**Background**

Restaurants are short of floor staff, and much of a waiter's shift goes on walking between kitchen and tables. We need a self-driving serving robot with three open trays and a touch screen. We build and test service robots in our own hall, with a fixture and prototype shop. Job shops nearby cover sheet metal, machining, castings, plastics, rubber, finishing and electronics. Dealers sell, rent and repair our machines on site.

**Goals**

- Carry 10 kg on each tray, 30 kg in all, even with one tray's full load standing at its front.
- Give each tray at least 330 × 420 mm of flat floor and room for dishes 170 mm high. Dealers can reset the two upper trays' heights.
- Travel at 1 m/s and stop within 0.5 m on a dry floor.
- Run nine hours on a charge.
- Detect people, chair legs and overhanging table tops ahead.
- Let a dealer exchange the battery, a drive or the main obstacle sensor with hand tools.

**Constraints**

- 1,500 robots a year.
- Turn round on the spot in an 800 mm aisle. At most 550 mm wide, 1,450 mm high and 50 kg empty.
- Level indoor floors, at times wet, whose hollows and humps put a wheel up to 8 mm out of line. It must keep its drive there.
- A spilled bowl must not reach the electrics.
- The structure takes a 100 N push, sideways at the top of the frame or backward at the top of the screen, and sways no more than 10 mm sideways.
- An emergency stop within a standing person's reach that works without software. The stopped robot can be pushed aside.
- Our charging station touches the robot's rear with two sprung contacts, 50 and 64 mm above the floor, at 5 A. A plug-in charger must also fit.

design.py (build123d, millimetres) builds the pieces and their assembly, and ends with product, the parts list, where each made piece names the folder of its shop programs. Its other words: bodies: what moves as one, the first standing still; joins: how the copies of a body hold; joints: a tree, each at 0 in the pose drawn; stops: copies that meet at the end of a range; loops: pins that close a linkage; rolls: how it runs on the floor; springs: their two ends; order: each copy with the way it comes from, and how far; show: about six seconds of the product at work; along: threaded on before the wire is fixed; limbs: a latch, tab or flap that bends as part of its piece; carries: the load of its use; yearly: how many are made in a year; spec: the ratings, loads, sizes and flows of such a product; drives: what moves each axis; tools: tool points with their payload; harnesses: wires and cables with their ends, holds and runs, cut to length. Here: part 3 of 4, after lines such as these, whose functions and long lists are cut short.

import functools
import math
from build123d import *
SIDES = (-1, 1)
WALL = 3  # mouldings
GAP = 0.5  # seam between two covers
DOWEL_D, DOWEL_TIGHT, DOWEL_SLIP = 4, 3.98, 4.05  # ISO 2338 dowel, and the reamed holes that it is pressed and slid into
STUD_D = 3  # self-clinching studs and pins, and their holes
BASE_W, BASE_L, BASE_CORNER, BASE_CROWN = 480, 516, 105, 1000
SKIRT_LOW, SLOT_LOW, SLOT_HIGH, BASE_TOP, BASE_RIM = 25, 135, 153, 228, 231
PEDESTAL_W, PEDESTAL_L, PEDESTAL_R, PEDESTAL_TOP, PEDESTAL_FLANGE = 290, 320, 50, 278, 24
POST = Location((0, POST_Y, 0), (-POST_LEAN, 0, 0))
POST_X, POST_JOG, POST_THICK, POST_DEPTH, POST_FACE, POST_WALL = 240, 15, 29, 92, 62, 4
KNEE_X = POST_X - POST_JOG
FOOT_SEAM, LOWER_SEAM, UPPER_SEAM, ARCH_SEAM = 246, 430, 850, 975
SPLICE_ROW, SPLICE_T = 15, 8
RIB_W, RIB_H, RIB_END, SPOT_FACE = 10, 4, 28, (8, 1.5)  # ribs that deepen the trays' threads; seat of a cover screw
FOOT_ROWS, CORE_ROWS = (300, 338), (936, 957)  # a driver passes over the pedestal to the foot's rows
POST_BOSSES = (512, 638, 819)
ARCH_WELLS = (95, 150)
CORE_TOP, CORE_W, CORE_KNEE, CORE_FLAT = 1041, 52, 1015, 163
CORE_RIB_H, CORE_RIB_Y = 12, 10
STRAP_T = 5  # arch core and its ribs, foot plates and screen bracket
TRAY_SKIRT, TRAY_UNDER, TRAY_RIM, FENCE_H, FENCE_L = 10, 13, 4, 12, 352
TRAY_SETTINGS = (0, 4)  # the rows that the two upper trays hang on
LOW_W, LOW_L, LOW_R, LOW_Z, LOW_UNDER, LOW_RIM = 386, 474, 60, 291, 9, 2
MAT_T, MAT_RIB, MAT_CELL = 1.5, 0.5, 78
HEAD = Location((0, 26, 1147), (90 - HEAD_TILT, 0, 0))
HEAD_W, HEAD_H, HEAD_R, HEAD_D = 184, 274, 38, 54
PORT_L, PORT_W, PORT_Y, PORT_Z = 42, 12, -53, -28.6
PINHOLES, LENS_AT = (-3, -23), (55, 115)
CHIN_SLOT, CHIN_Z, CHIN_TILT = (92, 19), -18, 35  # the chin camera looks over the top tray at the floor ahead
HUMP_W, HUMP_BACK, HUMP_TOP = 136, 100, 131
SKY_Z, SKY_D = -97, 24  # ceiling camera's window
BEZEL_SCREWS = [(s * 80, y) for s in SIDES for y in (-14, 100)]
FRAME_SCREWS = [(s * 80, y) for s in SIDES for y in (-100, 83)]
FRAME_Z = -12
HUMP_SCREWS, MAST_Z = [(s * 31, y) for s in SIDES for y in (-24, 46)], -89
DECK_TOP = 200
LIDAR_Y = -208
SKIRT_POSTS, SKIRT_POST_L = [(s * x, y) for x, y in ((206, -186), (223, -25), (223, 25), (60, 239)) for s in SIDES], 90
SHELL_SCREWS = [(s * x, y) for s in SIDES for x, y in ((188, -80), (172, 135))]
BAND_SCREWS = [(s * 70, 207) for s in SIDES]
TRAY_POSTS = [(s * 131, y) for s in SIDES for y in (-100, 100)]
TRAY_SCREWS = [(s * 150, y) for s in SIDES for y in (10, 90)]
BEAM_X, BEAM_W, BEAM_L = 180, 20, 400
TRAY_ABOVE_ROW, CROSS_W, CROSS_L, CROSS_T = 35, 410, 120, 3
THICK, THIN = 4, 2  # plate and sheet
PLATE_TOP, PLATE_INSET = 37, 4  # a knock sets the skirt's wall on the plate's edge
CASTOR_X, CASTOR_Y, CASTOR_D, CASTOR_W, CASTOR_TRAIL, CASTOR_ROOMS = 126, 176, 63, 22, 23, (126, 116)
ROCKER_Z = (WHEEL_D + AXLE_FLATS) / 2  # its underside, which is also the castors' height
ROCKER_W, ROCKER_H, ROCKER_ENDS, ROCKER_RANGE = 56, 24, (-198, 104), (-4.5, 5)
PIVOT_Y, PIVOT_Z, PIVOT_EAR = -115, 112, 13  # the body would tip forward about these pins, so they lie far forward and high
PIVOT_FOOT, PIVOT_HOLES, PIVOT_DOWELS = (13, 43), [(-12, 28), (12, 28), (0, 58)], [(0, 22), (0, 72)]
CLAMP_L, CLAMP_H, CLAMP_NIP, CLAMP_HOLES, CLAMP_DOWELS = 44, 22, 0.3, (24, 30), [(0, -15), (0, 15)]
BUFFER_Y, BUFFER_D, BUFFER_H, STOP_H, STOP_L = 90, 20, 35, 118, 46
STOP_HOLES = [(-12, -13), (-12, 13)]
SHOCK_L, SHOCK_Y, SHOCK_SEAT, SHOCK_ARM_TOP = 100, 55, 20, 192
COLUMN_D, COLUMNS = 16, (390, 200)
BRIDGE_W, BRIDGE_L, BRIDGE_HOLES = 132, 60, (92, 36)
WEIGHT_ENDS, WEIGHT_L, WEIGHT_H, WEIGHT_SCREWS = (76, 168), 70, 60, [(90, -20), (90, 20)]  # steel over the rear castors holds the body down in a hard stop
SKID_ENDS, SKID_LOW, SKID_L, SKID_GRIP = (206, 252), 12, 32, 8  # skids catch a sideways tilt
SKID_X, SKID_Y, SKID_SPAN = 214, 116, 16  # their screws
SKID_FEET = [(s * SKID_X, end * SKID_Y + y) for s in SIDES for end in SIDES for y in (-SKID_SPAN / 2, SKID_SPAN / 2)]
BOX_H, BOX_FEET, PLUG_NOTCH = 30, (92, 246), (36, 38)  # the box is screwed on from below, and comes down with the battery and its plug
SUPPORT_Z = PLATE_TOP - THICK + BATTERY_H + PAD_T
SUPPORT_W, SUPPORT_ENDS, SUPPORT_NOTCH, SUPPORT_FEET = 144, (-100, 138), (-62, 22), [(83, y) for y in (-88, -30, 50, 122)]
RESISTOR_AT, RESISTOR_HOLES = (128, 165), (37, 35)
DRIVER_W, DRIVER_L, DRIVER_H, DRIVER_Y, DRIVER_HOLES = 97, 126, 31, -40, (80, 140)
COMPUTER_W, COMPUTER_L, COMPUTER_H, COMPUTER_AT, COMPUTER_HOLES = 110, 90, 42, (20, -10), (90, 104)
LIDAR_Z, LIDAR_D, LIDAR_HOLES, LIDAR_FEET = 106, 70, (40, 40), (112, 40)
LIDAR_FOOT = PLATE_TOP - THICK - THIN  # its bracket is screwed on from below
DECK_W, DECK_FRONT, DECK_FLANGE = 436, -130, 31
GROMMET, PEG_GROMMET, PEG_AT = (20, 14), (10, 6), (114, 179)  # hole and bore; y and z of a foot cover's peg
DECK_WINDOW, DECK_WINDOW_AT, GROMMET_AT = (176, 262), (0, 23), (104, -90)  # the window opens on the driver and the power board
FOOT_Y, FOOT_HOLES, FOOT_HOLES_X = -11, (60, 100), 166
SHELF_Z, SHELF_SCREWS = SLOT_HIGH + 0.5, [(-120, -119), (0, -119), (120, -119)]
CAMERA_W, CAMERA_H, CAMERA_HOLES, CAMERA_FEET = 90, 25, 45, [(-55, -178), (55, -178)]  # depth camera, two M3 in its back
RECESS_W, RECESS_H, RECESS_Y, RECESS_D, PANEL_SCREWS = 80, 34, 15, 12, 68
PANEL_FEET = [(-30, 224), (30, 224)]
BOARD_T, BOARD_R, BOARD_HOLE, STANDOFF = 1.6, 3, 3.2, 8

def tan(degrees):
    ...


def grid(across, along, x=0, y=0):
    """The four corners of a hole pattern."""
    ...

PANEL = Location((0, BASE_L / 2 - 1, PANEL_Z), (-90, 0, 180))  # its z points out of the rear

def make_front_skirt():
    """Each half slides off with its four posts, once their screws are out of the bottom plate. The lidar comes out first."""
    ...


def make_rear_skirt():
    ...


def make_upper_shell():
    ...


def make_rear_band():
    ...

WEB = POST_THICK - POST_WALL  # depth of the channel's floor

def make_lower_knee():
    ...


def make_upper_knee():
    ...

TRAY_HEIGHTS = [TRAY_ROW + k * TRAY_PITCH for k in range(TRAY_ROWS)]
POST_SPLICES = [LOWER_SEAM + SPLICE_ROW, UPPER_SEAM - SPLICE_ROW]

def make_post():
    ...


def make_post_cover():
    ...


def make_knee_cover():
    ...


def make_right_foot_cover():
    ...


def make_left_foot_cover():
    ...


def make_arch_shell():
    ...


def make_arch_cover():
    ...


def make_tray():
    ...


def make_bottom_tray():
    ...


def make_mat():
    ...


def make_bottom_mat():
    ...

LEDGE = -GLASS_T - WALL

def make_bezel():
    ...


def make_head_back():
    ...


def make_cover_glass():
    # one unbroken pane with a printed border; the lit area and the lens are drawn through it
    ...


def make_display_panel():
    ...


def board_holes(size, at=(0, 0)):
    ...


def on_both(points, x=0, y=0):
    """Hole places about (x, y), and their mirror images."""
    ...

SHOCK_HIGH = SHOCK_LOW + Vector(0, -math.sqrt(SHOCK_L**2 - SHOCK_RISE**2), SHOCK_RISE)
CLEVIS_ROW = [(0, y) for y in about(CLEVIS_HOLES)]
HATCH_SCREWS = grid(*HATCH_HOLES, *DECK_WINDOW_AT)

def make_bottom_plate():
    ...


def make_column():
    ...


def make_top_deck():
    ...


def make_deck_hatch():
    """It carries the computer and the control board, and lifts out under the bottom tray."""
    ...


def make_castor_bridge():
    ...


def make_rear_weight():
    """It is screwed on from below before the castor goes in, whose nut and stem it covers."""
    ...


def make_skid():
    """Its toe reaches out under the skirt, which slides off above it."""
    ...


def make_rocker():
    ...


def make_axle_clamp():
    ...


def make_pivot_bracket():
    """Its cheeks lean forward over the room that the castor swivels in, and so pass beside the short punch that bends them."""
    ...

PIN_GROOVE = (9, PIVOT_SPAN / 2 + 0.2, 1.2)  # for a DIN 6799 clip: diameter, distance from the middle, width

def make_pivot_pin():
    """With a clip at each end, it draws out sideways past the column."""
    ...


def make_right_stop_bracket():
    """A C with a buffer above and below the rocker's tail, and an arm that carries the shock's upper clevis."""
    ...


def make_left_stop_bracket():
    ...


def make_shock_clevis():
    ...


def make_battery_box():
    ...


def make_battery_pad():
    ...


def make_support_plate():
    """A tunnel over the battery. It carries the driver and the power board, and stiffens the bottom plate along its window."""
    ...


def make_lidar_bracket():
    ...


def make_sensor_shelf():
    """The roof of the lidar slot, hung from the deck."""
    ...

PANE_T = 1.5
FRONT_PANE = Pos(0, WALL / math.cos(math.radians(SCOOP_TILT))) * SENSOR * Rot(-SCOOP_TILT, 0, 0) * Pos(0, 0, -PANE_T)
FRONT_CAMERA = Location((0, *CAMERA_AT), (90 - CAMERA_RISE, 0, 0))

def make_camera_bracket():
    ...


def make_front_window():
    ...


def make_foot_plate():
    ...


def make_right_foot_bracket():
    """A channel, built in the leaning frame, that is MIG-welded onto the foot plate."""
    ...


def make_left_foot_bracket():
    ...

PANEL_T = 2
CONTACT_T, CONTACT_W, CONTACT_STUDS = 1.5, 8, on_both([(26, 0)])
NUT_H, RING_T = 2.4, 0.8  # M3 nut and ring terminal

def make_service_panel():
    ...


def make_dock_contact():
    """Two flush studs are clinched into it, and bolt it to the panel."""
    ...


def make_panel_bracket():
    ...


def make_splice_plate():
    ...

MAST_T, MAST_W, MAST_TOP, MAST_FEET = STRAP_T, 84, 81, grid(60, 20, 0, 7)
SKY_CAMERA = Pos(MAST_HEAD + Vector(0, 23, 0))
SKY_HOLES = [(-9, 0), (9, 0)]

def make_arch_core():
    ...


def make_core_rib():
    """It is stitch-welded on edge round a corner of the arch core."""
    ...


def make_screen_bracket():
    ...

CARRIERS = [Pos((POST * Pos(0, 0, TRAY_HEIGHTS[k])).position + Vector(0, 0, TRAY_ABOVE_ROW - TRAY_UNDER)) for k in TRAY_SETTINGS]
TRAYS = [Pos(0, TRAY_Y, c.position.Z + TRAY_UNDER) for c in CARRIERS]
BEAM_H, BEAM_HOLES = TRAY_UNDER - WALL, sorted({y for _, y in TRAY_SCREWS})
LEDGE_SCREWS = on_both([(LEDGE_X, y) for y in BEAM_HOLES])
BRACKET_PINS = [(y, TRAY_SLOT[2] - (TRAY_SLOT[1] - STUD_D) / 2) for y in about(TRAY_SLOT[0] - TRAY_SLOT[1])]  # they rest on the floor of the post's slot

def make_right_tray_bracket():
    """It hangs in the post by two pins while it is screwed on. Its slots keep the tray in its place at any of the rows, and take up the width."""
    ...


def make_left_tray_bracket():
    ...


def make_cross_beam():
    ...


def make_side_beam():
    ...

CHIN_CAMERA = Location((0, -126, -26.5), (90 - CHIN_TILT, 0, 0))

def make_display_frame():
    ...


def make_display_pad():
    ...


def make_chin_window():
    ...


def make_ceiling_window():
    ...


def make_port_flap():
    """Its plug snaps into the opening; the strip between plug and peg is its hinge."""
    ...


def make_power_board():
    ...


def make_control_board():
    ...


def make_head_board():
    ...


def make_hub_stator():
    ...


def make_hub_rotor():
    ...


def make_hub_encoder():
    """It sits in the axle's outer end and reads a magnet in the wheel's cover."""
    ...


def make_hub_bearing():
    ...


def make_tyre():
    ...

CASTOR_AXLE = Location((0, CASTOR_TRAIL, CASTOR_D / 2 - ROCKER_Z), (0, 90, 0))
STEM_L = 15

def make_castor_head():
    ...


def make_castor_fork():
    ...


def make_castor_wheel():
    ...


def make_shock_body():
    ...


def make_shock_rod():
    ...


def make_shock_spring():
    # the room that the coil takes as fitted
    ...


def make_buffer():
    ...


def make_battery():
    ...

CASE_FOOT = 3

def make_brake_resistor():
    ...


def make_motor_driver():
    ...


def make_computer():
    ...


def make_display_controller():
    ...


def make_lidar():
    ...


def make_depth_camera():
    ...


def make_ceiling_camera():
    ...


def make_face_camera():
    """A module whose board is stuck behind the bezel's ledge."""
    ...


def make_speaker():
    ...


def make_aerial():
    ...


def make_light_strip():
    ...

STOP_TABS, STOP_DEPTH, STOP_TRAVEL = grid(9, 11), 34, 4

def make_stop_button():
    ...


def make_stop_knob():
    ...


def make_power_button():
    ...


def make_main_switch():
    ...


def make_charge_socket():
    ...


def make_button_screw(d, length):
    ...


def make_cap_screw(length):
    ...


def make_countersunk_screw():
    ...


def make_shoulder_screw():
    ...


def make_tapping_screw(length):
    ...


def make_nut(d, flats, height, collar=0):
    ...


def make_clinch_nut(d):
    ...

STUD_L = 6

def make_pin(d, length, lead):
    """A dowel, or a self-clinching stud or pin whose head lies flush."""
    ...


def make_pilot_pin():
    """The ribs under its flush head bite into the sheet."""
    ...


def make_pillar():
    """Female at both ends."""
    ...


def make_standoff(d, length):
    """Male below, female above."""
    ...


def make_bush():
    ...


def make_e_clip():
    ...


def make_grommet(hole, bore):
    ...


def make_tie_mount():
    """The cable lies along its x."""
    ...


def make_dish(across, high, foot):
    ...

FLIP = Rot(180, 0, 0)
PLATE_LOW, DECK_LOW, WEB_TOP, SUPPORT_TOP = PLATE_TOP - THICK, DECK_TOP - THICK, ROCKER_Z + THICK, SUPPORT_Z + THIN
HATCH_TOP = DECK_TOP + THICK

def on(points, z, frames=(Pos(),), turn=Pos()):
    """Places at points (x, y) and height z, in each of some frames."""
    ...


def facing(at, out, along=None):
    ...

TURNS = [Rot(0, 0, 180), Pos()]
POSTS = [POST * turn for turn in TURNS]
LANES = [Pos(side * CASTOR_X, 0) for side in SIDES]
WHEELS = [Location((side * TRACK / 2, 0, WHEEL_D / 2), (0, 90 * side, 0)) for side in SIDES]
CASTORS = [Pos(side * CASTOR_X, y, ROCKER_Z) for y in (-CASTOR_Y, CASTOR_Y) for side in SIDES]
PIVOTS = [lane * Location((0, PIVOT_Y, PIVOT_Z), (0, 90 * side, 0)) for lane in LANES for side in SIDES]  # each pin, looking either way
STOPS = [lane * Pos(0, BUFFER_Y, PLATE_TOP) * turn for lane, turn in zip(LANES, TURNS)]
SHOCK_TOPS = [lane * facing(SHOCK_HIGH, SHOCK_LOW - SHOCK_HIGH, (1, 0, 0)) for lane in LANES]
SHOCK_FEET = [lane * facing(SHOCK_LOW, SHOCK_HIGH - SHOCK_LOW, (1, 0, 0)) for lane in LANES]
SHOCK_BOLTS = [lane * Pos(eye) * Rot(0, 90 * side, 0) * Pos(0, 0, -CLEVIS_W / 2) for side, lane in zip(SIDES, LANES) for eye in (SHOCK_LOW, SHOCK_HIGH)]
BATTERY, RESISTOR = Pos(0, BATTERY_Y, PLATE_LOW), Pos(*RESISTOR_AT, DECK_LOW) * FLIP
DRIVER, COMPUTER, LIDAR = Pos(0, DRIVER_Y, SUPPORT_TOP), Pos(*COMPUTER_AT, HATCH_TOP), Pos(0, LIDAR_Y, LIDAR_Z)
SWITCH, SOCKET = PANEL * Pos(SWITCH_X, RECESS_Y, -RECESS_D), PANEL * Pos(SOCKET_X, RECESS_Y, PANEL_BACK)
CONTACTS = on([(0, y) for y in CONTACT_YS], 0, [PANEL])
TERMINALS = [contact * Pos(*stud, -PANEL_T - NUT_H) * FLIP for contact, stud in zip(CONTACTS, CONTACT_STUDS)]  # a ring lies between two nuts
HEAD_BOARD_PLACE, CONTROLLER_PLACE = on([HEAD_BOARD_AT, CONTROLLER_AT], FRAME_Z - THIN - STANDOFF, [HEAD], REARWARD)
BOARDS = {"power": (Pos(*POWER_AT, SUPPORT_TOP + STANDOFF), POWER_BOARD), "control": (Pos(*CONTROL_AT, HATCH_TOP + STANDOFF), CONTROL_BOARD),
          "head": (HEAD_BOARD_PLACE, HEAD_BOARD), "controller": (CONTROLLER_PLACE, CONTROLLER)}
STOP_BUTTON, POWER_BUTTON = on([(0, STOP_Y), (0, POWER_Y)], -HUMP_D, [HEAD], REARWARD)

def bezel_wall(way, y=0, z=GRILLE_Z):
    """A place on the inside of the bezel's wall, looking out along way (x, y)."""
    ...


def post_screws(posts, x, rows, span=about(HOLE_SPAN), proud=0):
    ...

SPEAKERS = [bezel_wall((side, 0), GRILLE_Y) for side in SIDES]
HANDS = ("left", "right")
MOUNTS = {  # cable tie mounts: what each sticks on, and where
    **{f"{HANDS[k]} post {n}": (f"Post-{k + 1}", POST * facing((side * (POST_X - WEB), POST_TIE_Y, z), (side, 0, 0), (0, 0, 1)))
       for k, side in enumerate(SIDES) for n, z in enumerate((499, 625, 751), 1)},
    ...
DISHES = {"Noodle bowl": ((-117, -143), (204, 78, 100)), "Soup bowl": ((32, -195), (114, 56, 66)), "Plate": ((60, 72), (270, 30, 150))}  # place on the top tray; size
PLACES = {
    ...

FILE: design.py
    "Skid": on([(0, -SKID_Y), (0, SKID_Y)], 0, TURNS),
    "Pivot bracket": on([(0, PIVOT_Y)], PLATE_TOP, LANES),
    "Pivot pin": PIVOTS[::2],
    "Dowel 4x8": on(PIVOT_DOWELS, PLATE_LOW, on([(0, PIVOT_Y)], 0, LANES)),
    "Dowel 4x12": on(CLAMP_DOWELS, WEB_TOP - 12, LANES),
    "E-clip": on([(0, 0)], PIN_GROOVE[1] + 0.05, PIVOTS, Rot(0, 0, 90)),
    "Rocker": on([(0, 0)], ROCKER_Z, LANES),
    "Bush": on([(0, 0)], ROCKER_W / 2, PIVOTS),
    "Axle clamp": [lane * Pos(0, 0, ROCKER_Z - CLAMP_NIP) * turn for lane, turn in zip(LANES, TURNS)],
    "Hub stator": WHEELS, "Hub encoder": WHEELS, "Hub rotor": WHEELS, "Tyre": WHEELS,
    "Hub bearing": [wheel * Pos(0, 0, z) for wheel in WHEELS for z in (-15, 15)],
    "Castor head": CASTORS, "Castor fork": CASTORS, "Castor wheel": [castor * CASTOR_AXLE for castor in CASTORS],
    "Left stop bracket": [Pos(STOPS[0].position)], "Right stop bracket": [STOPS[1]],
    "Buffer": [stop * place for stop in STOPS for place in (Pos(0, 0, THICK), Pos(0, 0, STOP_H - THICK) * FLIP)],
    "Shock clevis": [lane * place for lane in LANES for place in (Pos(0, SHOCK_Y, WEB_TOP), Pos(0, SHOCK_HIGH.Y, SHOCK_ARM_TOP - THICK) * FLIP)],
    "Shock body": SHOCK_TOPS, "Shock rod": SHOCK_FEET, "Shock spring": on([(0, 0)], SHOCK_SEAT, SHOCK_TOPS),
    "Shoulder screw": SHOCK_BOLTS, "Lock nut M5": [bolt * FLIP for bolt in SHOCK_BOLTS],
    "Battery box": [BATTERY * Pos(0, 0, -THIN)], "Battery": [BATTERY], "Battery pad": [Pos(0, DRIVER_Y, SUPPORT_Z) * FLIP],
    "Support plate": [Pos(0, 0, PLATE_TOP)], "Motor driver": [DRIVER], "Power board": [BOARDS["power"][0]], "Brake resistor": [RESISTOR],
    "Lidar bracket": [Pos(0, LIDAR_Y, LIDAR_FOOT)], "Lidar": [LIDAR],
    "Panel bracket": [Pos()], "Service panel": [PANEL], "Dock contact": CONTACTS,
    "Clinch stud M3x10": on(CONTACT_STUDS, CONTACT_T, CONTACTS, FLIP),
    "Main switch": [SWITCH], "Charge socket": [SOCKET],
    "Panel nut": [SOCKET * Pos(0, 0, PANEL_T), *on([(0, 0)], -WALL, [STOP_BUTTON, POWER_BUTTON], FLIP)],
    "Front skirt": [Pos()], "Rear skirt": [Pos()], "Light strip": [Pos(0, 0, SLOT_LOW + GAP)], "Rear band": [Pos()], "Upper shell": [Pos()], "Front window": [FRONT_PANE],
    "Sensor shelf": [Pos()], "Camera bracket": [Pos()], "Depth camera": [FRONT_CAMERA, HEAD * CHIN_CAMERA],
    "Computer": [COMPUTER], "Control board": [BOARDS["control"][0]], "Grommet": [Pos(*GROMMET_AT, DECK_TOP)],
    "Peg grommet": [Location((side * DECK_W / 2, *PEG_AT), (0, 90 * side, 0)) for side in SIDES],
    "Left foot bracket": [POST], "Right foot bracket": [POST], "Foot plate": [Pos(side * FOOT_HOLES_X, FOOT_Y, DECK_TOP) * turn for side, turn in zip(SIDES, TURNS)],
    "Lower knee": POSTS, "Post": POSTS, "Upper knee": POSTS,
    "Splice plate": [post * Location((POST_X - WEB, 0, z), (0, 90, 0)) for post in POSTS for z in (LOWER_SEAM, UPPER_SEAM)],
    "Tie mount": [place for _, place in MOUNTS.values()],
    "Left foot cover": [Pos()], "Right foot cover": [Pos()], "Post cover": POSTS, "Knee cover": POSTS,
    "Arch core": [POST], "Core rib": [POST * Pos(0, CORE_RIB_Y) * turn for turn in TURNS], "Screen bracket": [POST], "Arch shell": [POST], "Arch cover": [POST],
    "Left tray bracket": CARRIERS, "Right tray bracket": CARRIERS,
    "Pilot pin": [post * Location((POST_X - POST_THICK - THIN, y, TRAY_HEIGHTS[k] + z), (0, 90, 0)) for k in TRAY_SETTINGS for post in POSTS for y, z in BRACKET_PINS],
    "Cross beam": on([(0, 0)], -TRAY_UNDER, TRAYS), "Side beam": on(on_both([(BEAM_X, 0)]), -TRAY_UNDER, TRAYS), "Tray": TRAYS, "Mat": TRAYS,
    "Bottom tray": [Pos(0, 0, LOW_Z)], "Bottom mat": [Pos(0, 0, LOW_Z)],
    "Head back": [HEAD], "Ceiling camera": [SKY_CAMERA],
    "Ceiling window": [HEAD * facing((0, HUMP_TOP - WALL, SKY_Z), (0, -1, tan(2)))],
    "Stop button": [STOP_BUTTON], "Stop knob": [STOP_BUTTON], "Power button": [POWER_BUTTON],
    "Bezel": [HEAD], "Cover glass": [HEAD], "Display panel": [HEAD], "Face camera": [HEAD * Pos(*LENS_AT)], "Display frame": [HEAD],
    "Display pad": on([(0, 52), (0, -2)], FRAME_Z, [HEAD]),
    "Head board": [HEAD_BOARD_PLACE], "Display controller": [CONTROLLER_PLACE],
    "Speaker": SPEAKERS, "Aerial": on(on_both([(24, 119)]), LEDGE, [HEAD]),
    "Port flap": [bezel_wall((1, 0), PORT_Y, PORT_Z)], "Chin window": [bezel_wall((0, -1), z=CHIN_Z) * Pos(0, 0, -PANE_T)],
    **{name: [TRAYS[1] * Pos(*at, MAT_T + MAT_RIB)] for name, (at, _) in DISHES.items()},
}

# Sets of fasteners by what they hold: the standard part, and its places. Metric threads carry a locking patch, which isn't drawn
FIXINGS = {
    "column feet": ("Screw M8x16", on(grid(*COLUMNS), PLATE_LOW, turn=FLIP)),
    "column heads": ("Screw M8x16", on(grid(*COLUMNS), DECK_TOP)),
    "pivot brackets": ("Screw M6x12", on(PIVOT_HOLES, THICK, PLACES["Pivot bracket"])),
    "bridge": ("Screw M6x12", on(grid(*BRIDGE_HOLES), THICK, PLACES["Castor bridge"])),
    "rear weights": ("Screw M6x12", on(on_both(WEIGHT_SCREWS, 0, CASTOR_Y), ROCKER_Z, turn=FLIP)),
    "skids": ("Screw M4x12", on(SKID_FEET, PLATE_LOW - SKID_GRIP, turn=FLIP)),
    "stop brackets": ("Screw M6x12", on(STOP_HOLES, -THICK, STOPS, FLIP)),
    "upper buffers": ("Screw M6x10", on([(0, 0)], STOP_H, STOPS)),
    "foot brackets": ("Screw M6x16", on(on_both(grid(*FOOT_HOLES), FOOT_HOLES_X, FOOT_Y), DECK_TOP + STRAP_T)),
    "lower buffers": ("Screw M6x16", on([(0, 0)], -THICK, STOPS, FLIP)),
    "axle clamps": ("Screw M6x30", on(grid(*CLAMP_HOLES), -CLAMP_H, PLACES["Axle clamp"], FLIP)),
    "lower clevises": ("Screw M4x8", on([(0, SHOCK_Y + y) for _, y in CLEVIS_ROW], ROCKER_Z, LANES, FLIP)),
    "upper clevises": ("Screw M4x8", on(on_both(CLEVIS_ROW, CASTOR_X, SHOCK_HIGH.Y), SHOCK_ARM_TOP)),
    "battery box": ("Screw M4x8", on(grid(*BOX_FEET), -THIN, [BATTERY], FLIP)),
    "support plate": ("Screw M4x6", on(on_both(SUPPORT_FEET), PLATE_TOP + THIN)),
    "brake resistor": ("Screw M4x10", on(grid(*RESISTOR_HOLES), CASE_FOOT, [RESISTOR])),
    "driver": ("Screw M4x8", on(grid(*DRIVER_HOLES), CASE_FOOT, [DRIVER])),
    "lidar bracket": ("Screw M4x6", on(grid(*LIDAR_FEET), 0, PLACES["Lidar bracket"], FLIP)),
    "panel bracket": ("Screw M4x6", on(PANEL_FEET, PLATE_TOP + THIN)),
    "service panel": ("Screw M4x6", on(on_both([(PANEL_SCREWS / 2, RECESS_Y)]), -RECESS_D, [PANEL])),
    "dock contacts": ("Nut M3", on(CONTACT_STUDS, -PANEL_T, CONTACTS, FLIP)),
    "dock terminals": ("Nut M3", on([(0, 0)], RING_T, TERMINALS)),
    "skirt posts": ("Standoff M4x90", on(SKIRT_POSTS, PLATE_TOP)),
    "skirt": ("Screw M4x10", on(SKIRT_POSTS, PLATE_TOP + SKIRT_POST_L + WALL)),
    "skirt feet": ("Screw M4x12", on(SKIRT_POSTS, PLATE_LOW, turn=FLIP)),
    "shelf": ("Screw M4x8", on(SHELF_SCREWS, DECK_TOP + THIN)),
    "hatch": ("Screw M4x10", on(HATCH_SCREWS, HATCH_TOP)),
    "computer": ("Screw M4x10", on(grid(*COMPUTER_HOLES), CASE_FOOT, [COMPUTER])),
    "rear band": ("Screw M4x10", on(BAND_SCREWS, DECK_TOP + WALL)),
    "upper shell": ("Screw M4x10", on(SHELL_SCREWS, DECK_TOP + WALL)),
    "tray posts": ("Standoff M4x75", on(TRAY_POSTS, DECK_TOP)),
    "bottom tray": ("Screw M4x12", on(TRAY_POSTS, PEDESTAL_TOP + WALL)),
    "lidar": ("Screw M3x6", on(grid(*LIDAR_HOLES), -THIN, [LIDAR], FLIP)),
    "depth cameras": ("Screw M3x6", on(on_both([(CAMERA_HOLES / 2, 0)]), -CAMERA_H - THIN, PLACES["Depth camera"], FLIP)),
    "camera bracket": ("Screw M3x6", on(CAMERA_FEET, SHELF_Z + 2 * THIN)),
    "ceiling camera": ("Screw M3x10", on(SKY_HOLES, -MAST_T, [SKY_CAMERA], FLIP)),
    **{f"{name} standoffs": ("Standoff M3x8", on(board_holes(size), -STANDOFF, [place])) for name, (place, size) in BOARDS.items()},
    **{f"{name} board": ("Screw M3x6", on(board_holes(size), BOARD_T, [place])) for name, (place, size) in BOARDS.items()},
    "post splices": ("Countersunk screw M5x10", post_screws(POSTS, POST_X, POST_SPLICES)),
    "knee splices": ("Countersunk screw M5x10", post_screws(POSTS, POST_X, (LOWER_SEAM - SPLICE_ROW, UPPER_SEAM + SPLICE_ROW))),
    "post feet": ("Countersunk screw M5x10", post_screws(POSTS, KNEE_X, FOOT_ROWS)),
    "arch core": ("Countersunk screw M5x10", post_screws(POSTS, KNEE_X, CORE_ROWS)),
    "screen bracket": ("Screw M5x10", on(MAST_FEET, CORE_TOP - STRAP_T, [POST], FLIP)),
    "carriers": ("Screw M5x10", [place for k in TRAY_SETTINGS for place in post_screws(POSTS, POST_X, [TRAY_HEIGHTS[k]], proud=THIN)]),
    "cross beams": ("Screw M4x8", on(LEDGE_SCREWS, -TRAY_UNDER - CROSS_T - THIN, TRAYS, FLIP)),
    "arch shell": ("Screw M4x8", on(on_both([(ARCH_WELLS[0], 0)]), CORE_TOP - STRAP_T - WALL, [POST], FLIP)),
    "side beams": ("Screw M4x12", on(on_both([(BEAM_X, y) for y in BEAM_HOLES]), -TRAY_UNDER - CROSS_T, TRAYS, FLIP)),
    "trays": ("Tapping screw 3.5x13", on(TRAY_SCREWS, -TRAY_UNDER - CROSS_T, TRAYS, FLIP)),
    "post covers": ("Tapping screw 3.5x13", post_screws(POSTS, POST_X, POST_BOSSES, [0], -SPOT_FACE[1])),
    "foot covers": ("Tapping screw 3.5x19", post_screws(POSTS, KNEE_X, FOOT_ROWS, [0], -SPOT_FACE[1])),
    "knee covers": ("Tapping screw 3.5x19", post_screws(POSTS, KNEE_X, CORE_ROWS[:1], [0])),
    "arch cover": ("Tapping screw 3.5x19", on(on_both([(ARCH_WELLS[1], 0)]), CORE_TOP - STRAP_T - WALL, [POST], FLIP)),
    "head back": ("Tapping screw 3.5x19", on(HUMP_SCREWS, MAST_Z + MAST_T, [HEAD])),
    "bezel": ("Tapping screw 3.5x13", on(BEZEL_SCREWS, -HEAD_D - WALL, [HEAD], FLIP)),
    "display frame": ("Tapping screw 3.5x9.5", on(FRAME_SCREWS, FRAME_Z - THIN, [HEAD], FLIP)),
}
# The sets that end in self-clinching nuts: their thread, what they grip, and the sheets that share the nuts
CLINCHED = {
    "pivot brackets": (6, 2 * THICK, "Bottom plate-1"), "bridge": (6, 2 * THICK, "Bottom plate-1"),
    "stop brackets": (6, 2 * THICK, "Left stop bracket-1", "Right stop bracket-1"), "axle clamps": (6, CLAMP_H + CLAMP_NIP + THICK, "Rocker-1", "Rocker-2"),
    "lower clevises": (4, THICK + THIN, "Shock clevis-1", "Shock clevis-3"), "upper clevises": (4, THICK + THIN, "Shock clevis-2", "Shock clevis-4"),
    "brake resistor": (4, CASE_FOOT + THICK, "Top deck-1"), "cross beams": (4, THIN + CROSS_T, "Cross beam-1", "Cross beam-2"),
    "driver": (4, CASE_FOOT + THIN, "Support plate-1"), "power standoffs": (3, THIN, "Support plate-1"),
    "service panel": (4, PANEL_T + THIN, "Panel bracket-1"), "camera bracket": (3, 2 * THIN, "Sensor shelf-1"),
    "foot brackets": (6, STRAP_T + THICK, "Top deck-1"), "hatch": (4, 2 * THICK, "Top deck-1"), "shelf": (4, THIN + THICK, "Top deck-1"),
    "rear band": (4, WALL + THICK, "Top deck-1"), "upper shell": (4, WALL + THICK, "Top deck-1"), "tray posts": (4, THICK, "Top deck-1"),
    "computer": (4, CASE_FOOT + THICK, "Deck hatch-1"), "head standoffs": (3, THIN, "Display frame-1"), "controller standoffs": (3, THIN, "Display frame-1"),
}


def enter(part, place):
    """Adds a copy of a standard part, and returns its name."""
    PLACES.setdefault(part, []).append(place)
    return f"{part}-{len(PLACES[part])}"


COPIES = {job: [enter(part, place) for place in places] for job, (part, places) in FIXINGS.items()}
NUTS = {}
for job, (size, grip, *sheets) in CLINCHED.items():
    for k, place in enumerate(FIXINGS[job][1]):
        NUTS.setdefault(sheets[k * len(sheets) // len(COPIES[job])], []).append(enter(f"Clinch nut M{size}", place * Pos(0, 0, -grip) * FLIP))
for sheet, place in zip(("Rocker-1", "Rocker-2", "Castor bridge-1", "Castor bridge-1"), CASTORS):
    NUTS.setdefault(sheet, []).append(enter("Clinch nut M10", place * Pos(0, 0, THICK)))
COPIES |= {part: [f"{part}-{k + 1}" for k in range(len(places))] for part, places in PLACES.items()}
TRAY_BRACKETS = [f"{hand.title()} tray bracket-{k}" for k in (1, 2) for hand in HANDS]
STUDS = {sheet: COPIES[part][2 * k:2 * k + 2]  # the sheets that take two self-clinching studs or pins
         for part, sheets in (("Clinch stud M3x10", COPIES["Dock contact"]), ("Pilot pin", TRAY_BRACKETS)) for k, sheet in enumerate(sheets)}


def placed(name, piece):
    return [place * piece for place in PLACES[name]]


if __name__ == "__main__":
    assembly = Compound(children=[
        *placed("Bottom plate", make_bottom_plate()),  # Bottom plate
        *placed("Column", make_column()),  # Column
        *placed("Top deck", make_top_deck()),  # Top deck
        *placed("Deck hatch", make_deck_hatch()),  # Deck hatch
        *placed("Castor bridge", make_castor_bridge()),  # Castor bridge
        *placed("Rear weight", make_rear_weight()),  # Rear weight
        *placed("Skid", make_skid()),  # Skid
        *placed("Pivot bracket", make_pivot_bracket()),  # Pivot bracket
        *placed("Pivot pin", make_pivot_pin()),  # Pivot pin
        *placed("E-clip", make_e_clip()),  # E-clip
        *placed("Rocker", make_rocker()),  # Rocker
        *placed("Dowel 4x8", make_pin(DOWEL_D, 8, 0.4)),  # Dowel 4x8
        *placed("Dowel 4x12", make_pin(DOWEL_D, 12, 0.4)),  # Dowel 4x12
        *placed("Bush", make_bush()),  # Bush
        *placed("Axle clamp", make_axle_clamp()),  # Axle clamp
        *placed("Hub stator", make_hub_stator()),  # Hub stator

        *placed("Hub encoder", make_hub_encoder()),  # Hub encoder
        *placed("Hub rotor", make_hub_rotor()),  # Hub rotor
        *placed("Tyre", make_tyre()),  # Tyre
        *placed("Hub bearing", make_hub_bearing()),  # Hub bearing
        *placed("Castor head", make_castor_head()),  # Castor head
        *placed("Castor fork", make_castor_fork()),  # Castor fork
        *placed("Castor wheel", make_castor_wheel()),  # Castor wheel
        *placed("Left stop bracket", make_left_stop_bracket()),  # Left stop bracket
        *placed("Right stop bracket", make_right_stop_bracket()),  # Right stop bracket
        *placed("Buffer", make_buffer()),  # Buffer
        *placed("Shock clevis", make_shock_clevis()),  # Shock clevis
        *placed("Shock body", make_shock_body()),  # Shock body
        *placed("Shock rod", make_shock_rod()),  # Shock rod
        *placed("Shock spring", make_shock_spring()),  # Shock spring
        *placed("Shoulder screw", make_shoulder_screw()),  # Shoulder screw
        *placed("Lock nut M5", make_nut(5, 8, 4.7, 1.5)),  # Lock nut M5
        *placed("Battery box", make_battery_box()),  # Battery box
        *placed("Battery", make_battery()),  # Battery
        *placed("Battery pad", make_battery_pad()),  # Battery pad
        *placed("Support plate", make_support_plate()),  # Support plate
        *placed("Motor driver", make_motor_driver()),  # Motor driver
        *placed("Power board", make_power_board()),  # Power board
        *placed("Brake resistor", make_brake_resistor()),  # Brake resistor
        *placed("Lidar bracket", make_lidar_bracket()),  # Lidar bracket
        *placed("Lidar", make_lidar()),  # Lidar
        *placed("Panel bracket", make_panel_bracket()),  # Panel bracket
        *placed("Service panel", make_service_panel()),  # Service panel
        *placed("Dock contact", make_dock_contact()),  # Dock contact
        *placed("Clinch stud M3x10", make_pin(STUD_D, 10, 0.35)),  # Clinch stud M3x10
        *placed("Nut M3", make_nut(3, 5.5, NUT_H)),  # Nut M3
        *placed("Main switch", make_main_switch()),  # Main switch
        *placed("Charge socket", make_charge_socket()),  # Charge socket
        *placed("Panel nut", make_nut(16, 19, 3)),  # Panel nut
        *placed("Front skirt", make_front_skirt()),  # Front skirt
        *placed("Rear skirt", make_rear_skirt()),  # Rear skirt
        *placed("Light strip", make_light_strip()),  # Light strip
        *placed("Rear band", make_rear_band()),  # Rear band
        *placed("Upper shell", make_upper_shell()),  # Upper shell
        *placed("Front window", make_front_window()),  # Front window
        *placed("Sensor shelf", make_sensor_shelf()),  # Sensor shelf
        *placed("Camera bracket", make_camera_bracket()),  # Camera bracket
        *placed("Depth camera", make_depth_camera()),  # Depth camera
        *placed("Computer", make_computer()),  # Computer
        *placed("Control board", make_control_board()),  # Control board
        *placed("Grommet", make_grommet(*GROMMET)),  # Grommet
        *placed("Peg grommet", make_grommet(*PEG_GROMMET)),  # Peg grommet
        *placed("Foot plate", make_foot_plate()),  # Foot plate
        *placed("Left foot bracket", make_left_foot_bracket()),  # Left foot bracket
        *placed("Right foot bracket", make_right_foot_bracket()),  # Right foot bracket
        *placed("Lower knee", make_lower_knee()),  # Lower knee
        *placed("Post", make_post()),  # Post
        *placed("Upper knee", make_upper_knee()),  # Upper knee
        *placed("Splice plate", make_splice_plate()),  # Splice plate
        *placed("Tie mount", make_tie_mount()),  # Tie mount
        *placed("Left foot cover", make_left_foot_cover()),  # Left foot cover
        *placed("Right foot cover", make_right_foot_cover()),  # Right foot cover
        *placed("Post cover", make_post_cover()),  # Post cover
        *placed("Knee cover", make_knee_cover()),  # Knee cover
        *placed("Arch core", make_arch_core()),  # Arch core
        *placed("Core rib", make_core_rib()),  # Core rib
        *placed("Screen bracket", make_screen_bracket()),  # Screen bracket
        *placed("Arch shell", make_arch_shell()),  # Arch shell
        *placed("Arch cover", make_arch_cover()),  # Arch cover
        *placed("Left tray bracket", make_left_tray_bracket()),  # Left tray bracket
        *placed("Right tray bracket", make_right_tray_bracket()),  # Right tray bracket
        *placed("Pilot pin", make_pilot_pin()),  # Pilot pin
        *placed("Cross beam", make_cross_beam()),  # Cross beam
        *placed("Side beam", make_side_beam()),  # Side beam
        *placed("Tray", make_tray()),  # Tray
        *placed("Mat", make_mat()),  # Mat
        *placed("Bottom tray", make_bottom_tray()),  # Bottom tray
        *placed("Bottom mat", make_bottom_mat()),  # Bottom mat
        *placed("Head back", make_head_back()),  # Head back
        *placed("Ceiling camera", make_ceiling_camera()),  # Ceiling camera
        *placed("Ceiling window", make_ceiling_window()),  # Ceiling window
        *placed("Stop button", make_stop_button()),  # Stop button
        *placed("Stop knob", make_stop_knob()),  # Stop knob
        *placed("Power button", make_power_button()),  # Power button
        *placed("Bezel", make_bezel()),  # Bezel
        *placed("Cover glass", make_cover_glass()),  # Cover glass
        *placed("Display panel", make_display_panel()),  # Display panel
        *placed("Face camera", make_face_camera()),  # Face camera
        *placed("Display frame", make_display_frame()),  # Display frame
        *placed("Display pad", make_display_pad()),  # Display pad
        *placed("Head board", make_head_board()),  # Head board
        *placed("Display controller", make_display_controller()),  # Display controller
        *placed("Speaker", make_speaker()),  # Speaker
        *placed("Aerial", make_aerial()),  # Aerial
        *placed("Port flap", make_port_flap()),  # Port flap
        *placed("Chin window", make_chin_window()),  # Chin window
        *placed("Noodle bowl", make_dish(*DISHES["Noodle bowl"][1])),  # Noodle bowl
        *placed("Soup bowl", make_dish(*DISHES["Soup bowl"][1])),  # Soup bowl
        *placed("Plate", make_dish(*DISHES["Plate"][1])),  # Plate
        *placed("Screw M8x16", make_button_screw(8, 16)),  # Screw M8x16
        *placed("Screw M6x12", make_cap_screw(12)),  # Screw M6x12
        *placed("Screw M6x10", make_cap_screw(10)),  # Screw M6x10
        *placed("Screw M6x16", make_cap_screw(16)),  # Screw M6x16
        *placed("Screw M6x30", make_cap_screw(30)),  # Screw M6x30
        *placed("Screw M4x8", make_button_screw(4, 8)),  # Screw M4x8
        *placed("Screw M4x6", make_button_screw(4, 6)),  # Screw M4x6
        *placed("Standoff M4x90", make_pillar()),  # Standoff M4x90
        *placed("Screw M4x10", make_button_screw(4, 10)),  # Screw M4x10
        *placed("Standoff M4x75", make_standoff(4, 75)),  # Standoff M4x75
        *placed("Screw M4x12", make_button_screw(4, 12)),  # Screw M4x12
        *placed("Screw M3x6", make_button_screw(3, 6)),  # Screw M3x6
        *placed("Screw M3x10", make_button_screw(3, 10)),  # Screw M3x10
        *placed("Standoff M3x8", make_standoff(3, 8)),  # Standoff M3x8
        *placed("Countersunk screw M5x10", make_countersunk_screw()),  # Countersunk screw M5x10
        *placed("Screw M5x10", make_button_screw(5, 10)),  # Screw M5x10
        *placed("Tapping screw 3.5x13", make_tapping_screw(13)),  # Tapping screw 3.5x13
        *placed("Tapping screw 3.5x19", make_tapping_screw(19)),  # Tapping screw 3.5x19
        *placed("Tapping screw 3.5x9.5", make_tapping_screw(9.5)),  # Tapping screw 3.5x9.5
        *placed("Clinch nut M6", make_clinch_nut(6)),  # Clinch nut M6
        *placed("Clinch nut M4", make_clinch_nut(4)),  # Clinch nut M4
        *placed("Clinch nut M3", make_clinch_nut(3)),  # Clinch nut M3
        *placed("Clinch nut M10", make_clinch_nut(10)),  # Clinch nut M10
    ])


def copies(*names, half=None):
    """The copies of pieces or fastener sets; half 0 or 1 takes those of the first or second of a pair."""
    found = []
    for name in names:
        every = COPIES.get(name, [name])
        found += every if half is None or name not in COPIES else every[half * len(every) // 2:(half + 1) * len(every) // 2]
    return found


def point(place, x=0, y=0, z=0):
    return [round(v, 2) for v in (place * Pos(x, y, z)).position]


def way(place, x=0, y=0, z=0):
    return [round(v, 5) for v in (place * Pos(x, y, z)).position - place.position]


def put(*names, come=(0, 0, 1), travel=60, half=None):
    """A sheet that takes clinch nuts, studs or pins comes with them pressed in."""
    return {"put": [f"@{copy} clinched" if copy in NUTS | STUDS else copy for copy in copies(*names, half=half)], "from": list(come), "travel": travel}


def drive(*names, half=None, travel=25, sign=1):
    """Steps that put each copy in along its own z axis."""
    steps = {}
    for copy in copies(*names, half=half):
        part, _, number = copy.rpartition("-")
        steps.setdefault(tuple(way(PLACES[part][int(number) - 1], z=sign)), []).append(copy)
    return [put(*together, come=come, travel=travel) for come, together in steps.items()]


def group(name, *steps):
    return {"group": name, "steps": list(steps)}


BELOW, AHEAD, BEHIND = (0, 0, -1), (0, -1, 0), (0, 1, 0)
UP_POST, DOWN_POST, SCREEN_OUT, SCREEN_IN = way(POST, z=1), way(POST, z=-1), way(HEAD, z=1), way(HEAD, z=-1)
CORNERS = [f"{end} {hand}" for end in ("front", "rear") for hand in HANDS]


def mounts(*holders):
    return [copy for copy, (holder, _) in zip(COPIES["Tie mount"], MOUNTS.values()) if holder in holders]


def castor(number):
    return [f"Castor {part}-{number}" for part in ("head", "fork", "wheel")]


def drive_unit(k):
    """A rocker is built aside with its motor, castor and shock, and pinned into its bracket."""
    low, high = copies("Shock clevis", half=k)
    outward = (SIDES[k], 0, 0)
    return [
        group(f"{HANDS[k]} shock", put(low), put("Shock body", "Shock rod", "Shock spring", half=k), put(high),
              *drive("Shoulder screw", half=k, travel=32), *drive("Lock nut M5", half=k, travel=10)),
        group(f"{HANDS[k]} clamp", put("Axle clamp", half=k), *drive("Dowel 4x12", half=k)),
        group(f"{HANDS[k]} drive",
              put("Rocker", half=k), *drive("Bush", half=k), put("Hub stator", "Hub encoder", "Hub rotor", "Hub bearing", "Tyre", come=outward, half=k),
              put(f"@{HANDS[k]} clamp", come=BELOW, travel=90), *drive("axle clamps", half=k, travel=35),
              put(*castor(k + 1), come=BELOW), put(f"@{HANDS[k]} shock"), *drive("lower clevises", half=k)),
        put(f"@{HANDS[k]} drive", travel=140), put("Pivot pin", come=outward, travel=80, half=k), put("E-clip", come=AHEAD, travel=20, half=k)]


def post_unit(k):
    outward = (SIDES[k], 0, 0)
    return [
        group(f"{HANDS[k]} post",
              put("Post", half=k), put("Splice plate", come=outward, half=k), *drive("post splices", half=k),
              put("Lower knee", come=DOWN_POST, half=k), put("Upper knee", come=UP_POST, half=k), *drive("knee splices", half=k),
              *drive(*mounts(f"Post-{k + 1}"))),
        put(f"@{HANDS[k]} post", come=UP_POST, travel=90), *drive("post feet", half=k)]


def tray_unit(k):
    """Its brackets go onto the posts first, and carry the tray while it is screwed on."""
    return [
        group(f"tray {k + 1}", put("Cross beam", half=k), put("Side beam", half=k), *drive("side beams", half=k), put("Tray", half=k), *drive("trays", half=k)),
        *[put(bracket, come=(-side, 0, 0), travel=20) for bracket, side in zip(TRAY_BRACKETS[2 * k:], SIDES)], *drive("carriers", half=k),
        {"put": [f"@tray {k + 1}"], "path": [[0, 0, 5], [0, -320, 0]]}, *drive("cross beams", half=k), put("Mat", travel=20, half=k)]


def skirt_unit(k):
    name = ("Front skirt", "Rear skirt")[k]
    return [
        group(name.lower(), put(name), put("skirt posts", come=BELOW, travel=110, half=k), *drive("skirt", half=k)),
        put(f"@{name.lower()}", come=(0, SIDES[k], 0), travel=BASE_L / 2 + 10), *drive("skirt feet", half=k)]


ORDER = [
    *[group(f"{hand} foot", put("Foot plate", half=k), put(f"{hand.title()} foot bracket")) for k, hand in enumerate(HANDS)],
    group("core", put("Arch core"), put("Core rib", come=way(POST, y=1))),
    *[group(f"{sheet} clinched", {"put": [sheet]}, *drive(*nuts, travel=8)) for sheet, nuts in NUTS.items()],
    *[group(f"{sheet} clinched", {"put": [sheet]}, *drive(*studs, travel=12, sign=-1)) for sheet, studs in STUDS.items()],
    put("Bottom plate"), *drive("Dowel 4x8"), put("Pivot bracket"), *drive("pivot brackets"), *drive_unit(0), *drive_unit(1),
    put("Left stop bracket", "Right stop bracket", come=BEHIND, travel=170), *drive("stop brackets", "upper clevises"),
    put("Buffer", come=BEHIND), *drive("upper buffers", "lower buffers"),
    group("rear castors", put("Castor bridge"), put("Rear weight"), *drive("rear weights"), put(*castor(3), come=BELOW), put(*castor(4), come=BELOW)),
    put("@rear castors", travel=120), *drive("bridge"), put("Column"), *drive("column feet"), put("Skid", come=BELOW), *drive("skids"), put("Panel bracket"), *drive("panel bracket"),
    group("battery tunnel", put("Support plate"), put("Battery pad", come=BELOW, travel=90)), put("@battery tunnel", travel=160), *drive("support plate", *mounts("Support plate-1")),
    put("Motor driver"), *drive("driver"), *drive("power standoffs"), put("Power board"), *drive("power board"),
    group("service panel", put("Service panel"), *drive("Main switch", "Dock contact"), *drive("dock contacts"), *drive("Charge socket", sign=-1), *drive("Panel nut-1")),
    put("@service panel", come=BEHIND), *drive("dock terminals", travel=8), *drive("service panel"),
    group("deck", put("Top deck"), *drive("Grommet", "Peg grommet", "Brake resistor"), *drive("brake resistor")), put("@deck"), *drive("column heads"),
    put("@left foot"), put("@right foot"), *drive("foot brackets", "tray posts"), *drive(*mounts(*copies("Foot plate"))),
    group("hatch", put("Deck hatch"), *drive(*mounts("Deck hatch-1")), put("Computer"), *drive("computer"), *drive("control standoffs"), put("Control board"), *drive("control board")),
    put("@hatch", travel=90), *drive("hatch"),
    group("front camera", put("Camera bracket"), *drive("Depth camera-1"), *drive("depth cameras", half=0), put("Sensor shelf", come=BELOW), *drive("camera bracket", *mounts("Sensor shelf-1"))),
    put("@front camera"), *drive("shelf"), put("Rear band", travel=90), *drive("rear band"), put("Light strip", come=BELOW, travel=20),
    group("upper shell", put("Upper shell"), *drive("Front window", sign=-1)), put("@upper shell", come=UP_POST, travel=190), *drive("upper shell"),
    *post_unit(0), *post_unit(1),
    group("arch", put("Screen bracket"), put("Ceiling camera"), *drive("ceiling camera"), put("@core", come=DOWN_POST), *drive("screen bracket"),
          *drive(*mounts("Arch core-1")), put("Arch shell", come=DOWN_POST, travel=170), *drive("arch shell", travel=50)),
    put("@arch", come=UP_POST), *drive("arch core"),
    {"put": ["Arch cover-1"], "path": [way(POST, z=70), way(POST, y=100)]}, *drive("arch cover", travel=50),
    *[put(cover, come=(SIDES[k], 0, 0)) for k, foot in enumerate(("Left foot cover", "Right foot cover")) for cover in (foot, f"Post cover-{k + 1}", f"Knee cover-{k + 1}")],
    *drive("post covers", "foot covers", "knee covers"),
    group("head back", put("Head back"), *drive("Ceiling window")), put("@head back", come=way(HEAD, y=1), travel=270), *drive("head back"),
    put("Stop button", "Stop knob", come=SCREEN_IN), put("Power button", come=SCREEN_IN), *drive("Panel nut-2", "Panel nut-3", travel=70),
    group("electronics", put("Display frame"), put("Display pad", come=SCREEN_OUT), *drive("Depth camera-2"), *drive("depth cameras", half=1),
          *drive("head standoffs", "controller standoffs"), put("Head board", "Display controller", come=SCREEN_IN), *drive("head board", "controller board")),
    group("screen", put("Bezel"), *drive("Speaker", "Chin window", "Aerial", "Face camera", sign=-1), put("Cover glass", "Display panel", come=SCREEN_OUT),
          put("@electronics", come=SCREEN_IN), *drive("display frame", travel=50), *drive("Port flap")),
    put("@screen", come=SCREEN_OUT), *drive("bezel"),
    *skirt_unit(0), *skirt_unit(1),
    group("lidar", put("Lidar bracket"), put("Lidar"), *drive("lidar")), put("@lidar", come=BELOW, travel=130), *drive("lidar bracket"),
    group("battery", put("Battery box"), put("Battery")), put("@battery", come=BELOW, travel=100), *drive("battery box"),
    put("Bottom tray", travel=30), *drive("bottom tray"), put("Bottom mat", travel=20), *tray_unit(1), *tray_unit(0), put(*DISHES, travel=20),
]

GREY, DARK, WHITE, BLACK = "#414448", "#28292b", "#efeeea", "#161616"
STEEL, ALLOY, PROFILE, PLASTIC = "mild steel S235", "aluminium 5052-H32", "aluminium 6063-T6", "PC-ABS"
MADE = [
    (STEEL, "zinc steel", ["Bottom plate", "Castor bridge", "Pivot bracket", "Rocker", "Left stop bracket", "Right stop bracket", "Shock clevis", "Battery box", "Support plate",
                           "Lidar bracket", "Panel bracket", "Camera bracket", "Foot plate", "Left foot bracket", "Right foot bracket", "Splice plate", "Arch core", "Core rib",
                           "Screen bracket"]),
    (STEEL, f"{BLACK} paint", ["Left tray bracket", "Right tray bracket"]),
    ("free-cutting steel 11SMnPb30", "zinc steel", ["Rear weight"]),
    ("stainless steel 303", "stainless steel", ["Pivot pin"]),
    (ALLOY, "aluminium", ["Top deck", "Deck hatch", "Display frame"]),
    (ALLOY, f"{BLACK} paint", ["Sensor shelf", "Cross beam"]),
    ("aluminium 6061-T6", "aluminium", ["Axle clamp", "Column", "Skid"]),
    (PROFILE, f"{BLACK} paint", ["Side beam"]),
    (PROFILE, f"{GREY} paint", ["Post"]),
    ("aluminium A380", f"{GREY} paint", ["Lower knee", "Upper knee"]),
    (PLASTIC, f"{GREY} plastic", ["Front skirt", "Rear skirt", "Upper shell", "Arch shell", "Bezel"]),
    (PLASTIC, f"{WHITE} plastic", ["Rear band", "Left foot cover", "Right foot cover", "Post cover", "Knee cover", "Arch cover", "Head back"]),
    (PLASTIC, f"{DARK} plastic", ["Tray", "Bottom tray", "Service panel"]),
    ("silicone", "#3d3b3a rubber", ["Mat", "Bottom mat", "Port flap"]),
    ("foam", "black foam", ["Battery pad", "Display pad"]),
    ("acrylic", f"{BLACK} plastic", ["Front window", "Chin window", "Ceiling window"]),  # clear to infrared
    ("brass C260", "nickel", ["Dock contact"]),
    ("FR4", "green", ["Power board", "Control board", "Head board"]),
]


def thread(d, pitch, z0, z1, places=((0, 0),), male=False):
    return [{"male": male, "d": d, "pitch": pitch, "from": [x, y, z0], "to": [x, y, z1]} for x, y in places]


def unit(name, material, finish, grams, threads=(), **more):
    return {"bought": name, "material": material, "finish": finish, "grams": grams, **({"threads": threads} if threads else {}), **more}


def standoff(d, pitch, length, grams):
    return unit(f"male-female hexagon standoff M{d} x {length} + {STUD_L}", "brass", "brass", grams, thread(d, pitch, 0, -STUD_L, male=True) + thread(d, pitch, length, length - 2 * d))


HUB = "6.5 inch brushless servo hub motor 24 V 200 W, 7 N m, 4096-count encoder, IP65"
CASTOR = "swivel castor, stem M10 x 15, 63 x 22 polyurethane, 50 kg"
SHOCK = "coil-over shock absorber, 100 between eyes, stroke 32, spring 1.5 N/mm, 80 free"
DISPLAY = "10.1 inch touch display 800 x 1280 with cover glass, 3 W"
STOP = "emergency stop button 16 mm, 26 mm head, twist release, 2 NC"
BOUGHT = {
    "Hub stator": unit(HUB, "steel", "steel", 1500),
    "Hub encoder": unit(HUB, "FR4", "green plastic", 2),
    "Hub rotor": unit(HUB, "aluminium", f"{BLACK} paint", 1050),
    "Hub bearing": unit(HUB, "steel", "steel", 40),
    "Tyre": unit(HUB, "rubber", "dark grey rubber", 480),
    "Castor head": unit(CASTOR, "zinc steel", "zinc steel", 60, thread(10, 1.5, 0, STEM_L, male=True)),
    "Castor fork": unit(CASTOR, "zinc steel", "zinc steel", 110),
    "Castor wheel": unit(CASTOR, "polyurethane", "dark grey plastic", 60),
    "Shock body": unit(SHOCK, "aluminium", f"{BLACK} paint", 45),
    "Shock rod": unit(SHOCK, "steel", "chrome", 50),
    "Shock spring": unit(SHOCK, "spring steel", "#c0281e paint", 18),
    "Buffer": unit("rubber bump stop 20 x 35, tapped M6 x 10 deep", "rubber", "black rubber", 18, thread(6, 1, 0, 10)),
    "Bush": unit("flanged plain bush 12 x 14 x 6, flange 20, plastic", "filled pa6 with solid lubricant", "dark grey plastic", 0.6),
    "Battery": unit("lithium-ion battery 7S 25.9 V 20.8 Ah with protection board and thermistor", "ABS", "#1f5fbf plastic", 3700),
    "Motor driver": unit("dual hub servo driver 24 V, 2 x 15 A, 30 A peak, CAN", "aluminium", f"{BLACK} paint", 420),
    "Brake resistor": unit("aluminium-housed wirewound resistor 1 ohm, rated 100 W", "aluminium", "#b8923a paint", 115),
    "Computer": unit("fanless navigation computer 12 V 12 W", "aluminium", "aluminium", 480),
    "Lidar": unit("2D lidar 20 m, 5 V 2 W, serial", "PC", f"{BLACK} plastic", 190, thread(3, 0.5, 0, 6, grid(*LIDAR_HOLES))),
    "Depth camera": unit("infrared depth camera 90 x 25 x 25, USB, 5 V 2 W", "aluminium", "aluminium", 72, thread(3, 0.5, -CAMERA_H, 6 - CAMERA_H, on_both([(CAMERA_HOLES / 2, 0)]))),
    "Ceiling camera": unit("infrared tag camera, USB, 5 V 1 W", "aluminium", f"{BLACK} paint", 28, thread(3, 0.5, 0, 6, SKY_HOLES)),
    "Cover glass": unit(DISPLAY, "glass", "#1d2230 paint", 85),
    "Display panel": unit(DISPLAY, "LCD module", "#f4f8ff plastic", 290),
    "Face camera": unit("camera module 18 x 14 with lead, USB, 5 V 0.6 W", "FR4", "#050505 paint", 2),
    "Display controller": unit("Android display controller 12 V 5 W with Wi-Fi and Ethernet", "FR4", "#1c3f7a plastic", 85),
    "Speaker": unit("boxed loudspeaker 71 x 35, 8 ohm, 2 W", "ABS", f"{BLACK} plastic", 28),
    "Aerial": unit("self-adhesive Wi-Fi aerial 40 x 12 with U.FL lead", "FR4", f"{BLACK} plastic", 1),
    "Light strip": unit("LED light bar 12 V 2 W, 230 long, self-adhesive", "PC", "#cfe6ff plastic", 14),
    "Stop button": unit(STOP, "pa6", "grey plastic", 10, thread(16, 1, 0, -10, male=True)),
    "Stop knob": unit(STOP, "pa6", "red plastic", 6),
    "Power button": unit("panel push button 16 mm, momentary, flush, 3 A", "stainless steel 304", "stainless steel", 16, thread(16, 1, 0, -15, male=True)),
    "Main switch": unit("rectangular rocker switch 21 x 15, cut-out 19.2 x 13, 1-pole, 10 A", "pa66", f"{BLACK} plastic", 4),
    "Charge socket": unit("GX aviation connector, 16 mm panel socket, 2 pins, 125 V, 7 A", "zinc", "nickel", 12, thread(16, 1, 0, 11.5, male=True)),
    "Panel nut": unit("panel nut M16 x 1", "brass", "nickel", 2, thread(16, 1, 0, 3)),
    "Grommet": unit("rubber grommet for a 20 mm hole, 14 bore, 4 mm panel", "rubber", "black rubber", 2),
    "Peg grommet": unit("rubber grommet for a 10 mm hole, 6 bore, 4 mm panel", "rubber", "black rubber", 0.8),
    "Tie mount": unit("self-adhesive cable tie mount 13 x 13", "pa6", "white plastic", 0.4),
    "Shoulder screw": unit("shoulder screw 6 x 20, M5, ISO 7379, 12.9", "alloy steel 12.9", "blackened steel", 8.2, thread(5, 0.8, 0, -9.5, male=True)),
    "Standoff M3x8": standoff(3, 0.5, STANDOFF, 1.6),
    "Standoff M4x75": standoff(4, 0.7, 75, 26),
    "Standoff M4x90": unit("female-female hexagon standoff M4 x 90, steel", "zinc steel", "zinc steel", 28, thread(4, 0.7, 0, 10) + thread(4, 0.7, SKIRT_POST_L, SKIRT_POST_L - 10)),
    "Pilot pin": unit("self-clinching pilot pin 3 x 8, knurled under its flush head", "stainless steel 304", "stainless steel", 0.5),
    "Clinch stud M3x10": {"bought": "STUD M3x10"},
    "Nut M3": {"bought": "ISO4032 M3"},
    **{f"Dowel {size}": {"bought": f"ISO2338 {size}"} for size in ("4x8", "4x12")},
    "E-clip": {"bought": "DIN6799 9"},
    "Clinch nut M10": unit("self-clinching nut M10, for a 14 mm hole in sheet from 3.2 mm", "zinc steel", "zinc steel", 11, thread(10, 1.5, 7.5, -3)),
    **{f"Clinch nut M{d}": {"bought": f"CLINCH M{d}"} for d in (3, 4, 6)},
    "Lock nut M5": {"bought": "ISO7040 M5"},
    "Countersunk screw M5x10": {"bought": "ISO10642 M5x10", "finish": "blackened steel"},
    **{f"Screw {size}": {"bought": f"ISO7380 {size}", "finish": "blackened steel"} for size in ("M3x6", "M3x10", "M4x6", "M4x8", "M4x10", "M4x12", "M5x10", "M8x16")},
    **{f"Screw {size}": {"bought": f"ISO4762 {size}"} for size in ("M6x10", "M6x12", "M6x16", "M6x30")},
    **{f"Tapping screw {size}": {"bought": f"TAPPING {size}", "finish": "blackened steel"} for size in ("3.5x9.5", "3.5x13", "3.5x19")},
    **{name: unit(f"melamine {name.lower()} {size[0]}", "melamine", "white plastic", grams, prop=True) for (name, (_, size)), grams in zip(DISHES.items(), (300, 110, 380))},
}

JOINS = [
    *[[nut, sheet, "press"] for sheet, nuts in (NUTS | STUDS).items() for nut in nuts],  # the sheet flows into a knurl and a groove on the shank
    *[[copy, f"{holder}-{k + 1}", "press"] for part, holder in (("Bush", "Rocker"), ("Dowel 4x12", "Axle clamp")) for k in range(2) for copy in copies(part, half=k)],
    *[[dowel, "Bottom plate-1", "press"] for dowel in copies("Dowel 4x8")],
    *[[f"{hand.title()} foot bracket-1", f"Foot plate-{k}", "weld"] for k, hand in enumerate(HANDS, 1)],  # MIG fillets in a jig
    *[[rib, "Arch core-1", "weld"] for rib in copies("Core rib")],  # MIG stitches
    *[[mount, holder, "glue"] for mount, (holder, _) in zip(copies("Tie mount"), MOUNTS.values())],
    *[[copy, "Bezel-1", "glue"] for copy in copies("Cover glass", "Speaker", "Aerial", "Chin window", "Face camera")],  # every glued join is double-sided tape or a self-adhesive back
    *[[copy, "Display frame-1", "glue"] for copy in copies("Display pad")],
    ["Battery pad-1", "Support plate-1", "glue"], ["Light strip-1", "Rear band-1", "glue"],
    ["Front window-1", "Upper shell-1", "glue"], ["Ceiling window-1", "Head back-1", "glue"],
    ["Main switch-1", "Service panel-1", "snap"], ["Port flap-1", "Bezel-1", "snap"], ["Grommet-1", "Top deck-1", "snap"],
    *[join for k, hand in enumerate(HANDS, 1) for join in ([f"Peg grommet-{k}", "Top deck-1", "snap"], [f"{hand.title()} foot cover-1", f"Peg grommet-{k}", "press"])],
    ["Bottom mat-1", "Bottom tray-1", "rests"], ["Mat-1", "Tray-1", "rests"], ["Mat-2", "Tray-2", "rests"],
    *[[copy, "Mat-2", "rests"] for copy in copies(*DISHES)],
]

ACROSS, UPRIGHT = [1, 0, 0], [0, 0, 1]
BODIES = {"frame": ["Bottom plate-1"], "stop knob": ["Stop knob-1"]}
JOINTS, LOOPS, SPRINGS, END_STOPS, DRIVES = [], [], [], [], []
for k, hand in enumerate(HANDS):
    rocker, wheel, damper, rod = (f"{hand} {part}" for part in ("rocker", "wheel", "damper", "damper rod"))
    low_eye = [copies(part, half=k)[0] for part in ("Shock clevis", "Shoulder screw", "Lock nut M5")]
    BODIES |= {
        rocker: copies("Rocker", "Bush", "Axle clamp", "Dowel 4x12", "Hub stator", "Hub encoder", "axle clamps", "lower clevises", f"Castor head-{k + 1}", *low_eye, half=k)
        + NUTS[f"Rocker-{k + 1}"] + NUTS[low_eye[0]],
        wheel: copies("Hub rotor", "Hub bearing", "Tyre", half=k),  # the bearings' inner rings stand still on the axle
        damper: copies("Shock body", "Shock spring", half=k),
        rod: copies("Shock rod", half=k)}
    JOINTS += [
        {"name": rocker, "type": "hinge", "on": "frame", "moves": rocker, "at": point(LANES[k], 0, PIVOT_Y, PIVOT_Z), "axis": ACROSS, "range": ROCKER_RANGE},
        {"name": wheel, "type": "hinge", "on": rocker, "moves": wheel, "at": point(WHEELS[k]), "axis": ACROSS},
        {"name": damper, "type": "hinge", "on": "frame", "moves": damper, "at": point(SHOCK_TOPS[k]), "axis": ACROSS},
        {"name": rod, "type": "slide", "on": damper, "moves": rod, "at": point(SHOCK_TOPS[k], z=SHOCK_L / 2), "axis": way(SHOCK_TOPS[k], z=1)}]
    LOOPS.append({"between": [rod, rocker], "at": point(SHOCK_FEET[k]), "axis": ACROSS})
    SPRINGS.append({"copy": f"Shock spring-{k + 1}", "from": [damper, point(SHOCK_TOPS[k], z=SHOCK_SEAT)], "to": [rod, point(SHOCK_FEET[k], z=SHOCK_SEAT)]})
    END_STOPS += [{"joint": rocker, "at": end, "between": [f"Rocker-{k + 1}", buffer]} for end, buffer in zip(ROCKER_RANGE, copies("Buffer", half=k))]
    DRIVES.append({"joint": wheel, "by": copies("Hub stator", "Hub rotor", half=k), "rated": 7, "peak": 18, "speed": 666})  # the controller's limit, 1 m/s
for k, corner in enumerate(CORNERS):
    fork, wheel = f"{corner} swivel", f"{corner} castor"
    BODIES |= {fork: [f"Castor fork-{k + 1}"], wheel: [f"Castor wheel-{k + 1}"]}
    JOINTS += [
        {"name": fork, "type": "hinge", "on": f"{HANDS[k]} rocker" if k < 2 else "frame", "moves": fork, "at": point(CASTORS[k]), "axis": UPRIGHT},
        {"name": wheel, "type": "hinge", "on": fork, "moves": wheel, "at": point(CASTORS[k] * CASTOR_AXLE), "axis": ACROSS}]
JOINTS.append({"name": "stop button", "type": "slide", "on": "frame", "moves": "stop knob", "at": point(STOP_BUTTON), "axis": SCREEN_OUT, "range": [0, STOP_TRAVEL],
               "holds_by": ["Stop button-1", "Stop knob-1"]})  # it latches when struck, and a twist lets it spring out

SHOW = [
    {"move": {"roll": 800}, "seconds": 2.4}, {"light": True, "seconds": 1},
    {"move": {"roll": 680} | {f"{corner} swivel": 180 for corner in CORNERS}, "seconds": 0.8}, {"move": {"roll": 0}, "seconds": 1.8}]
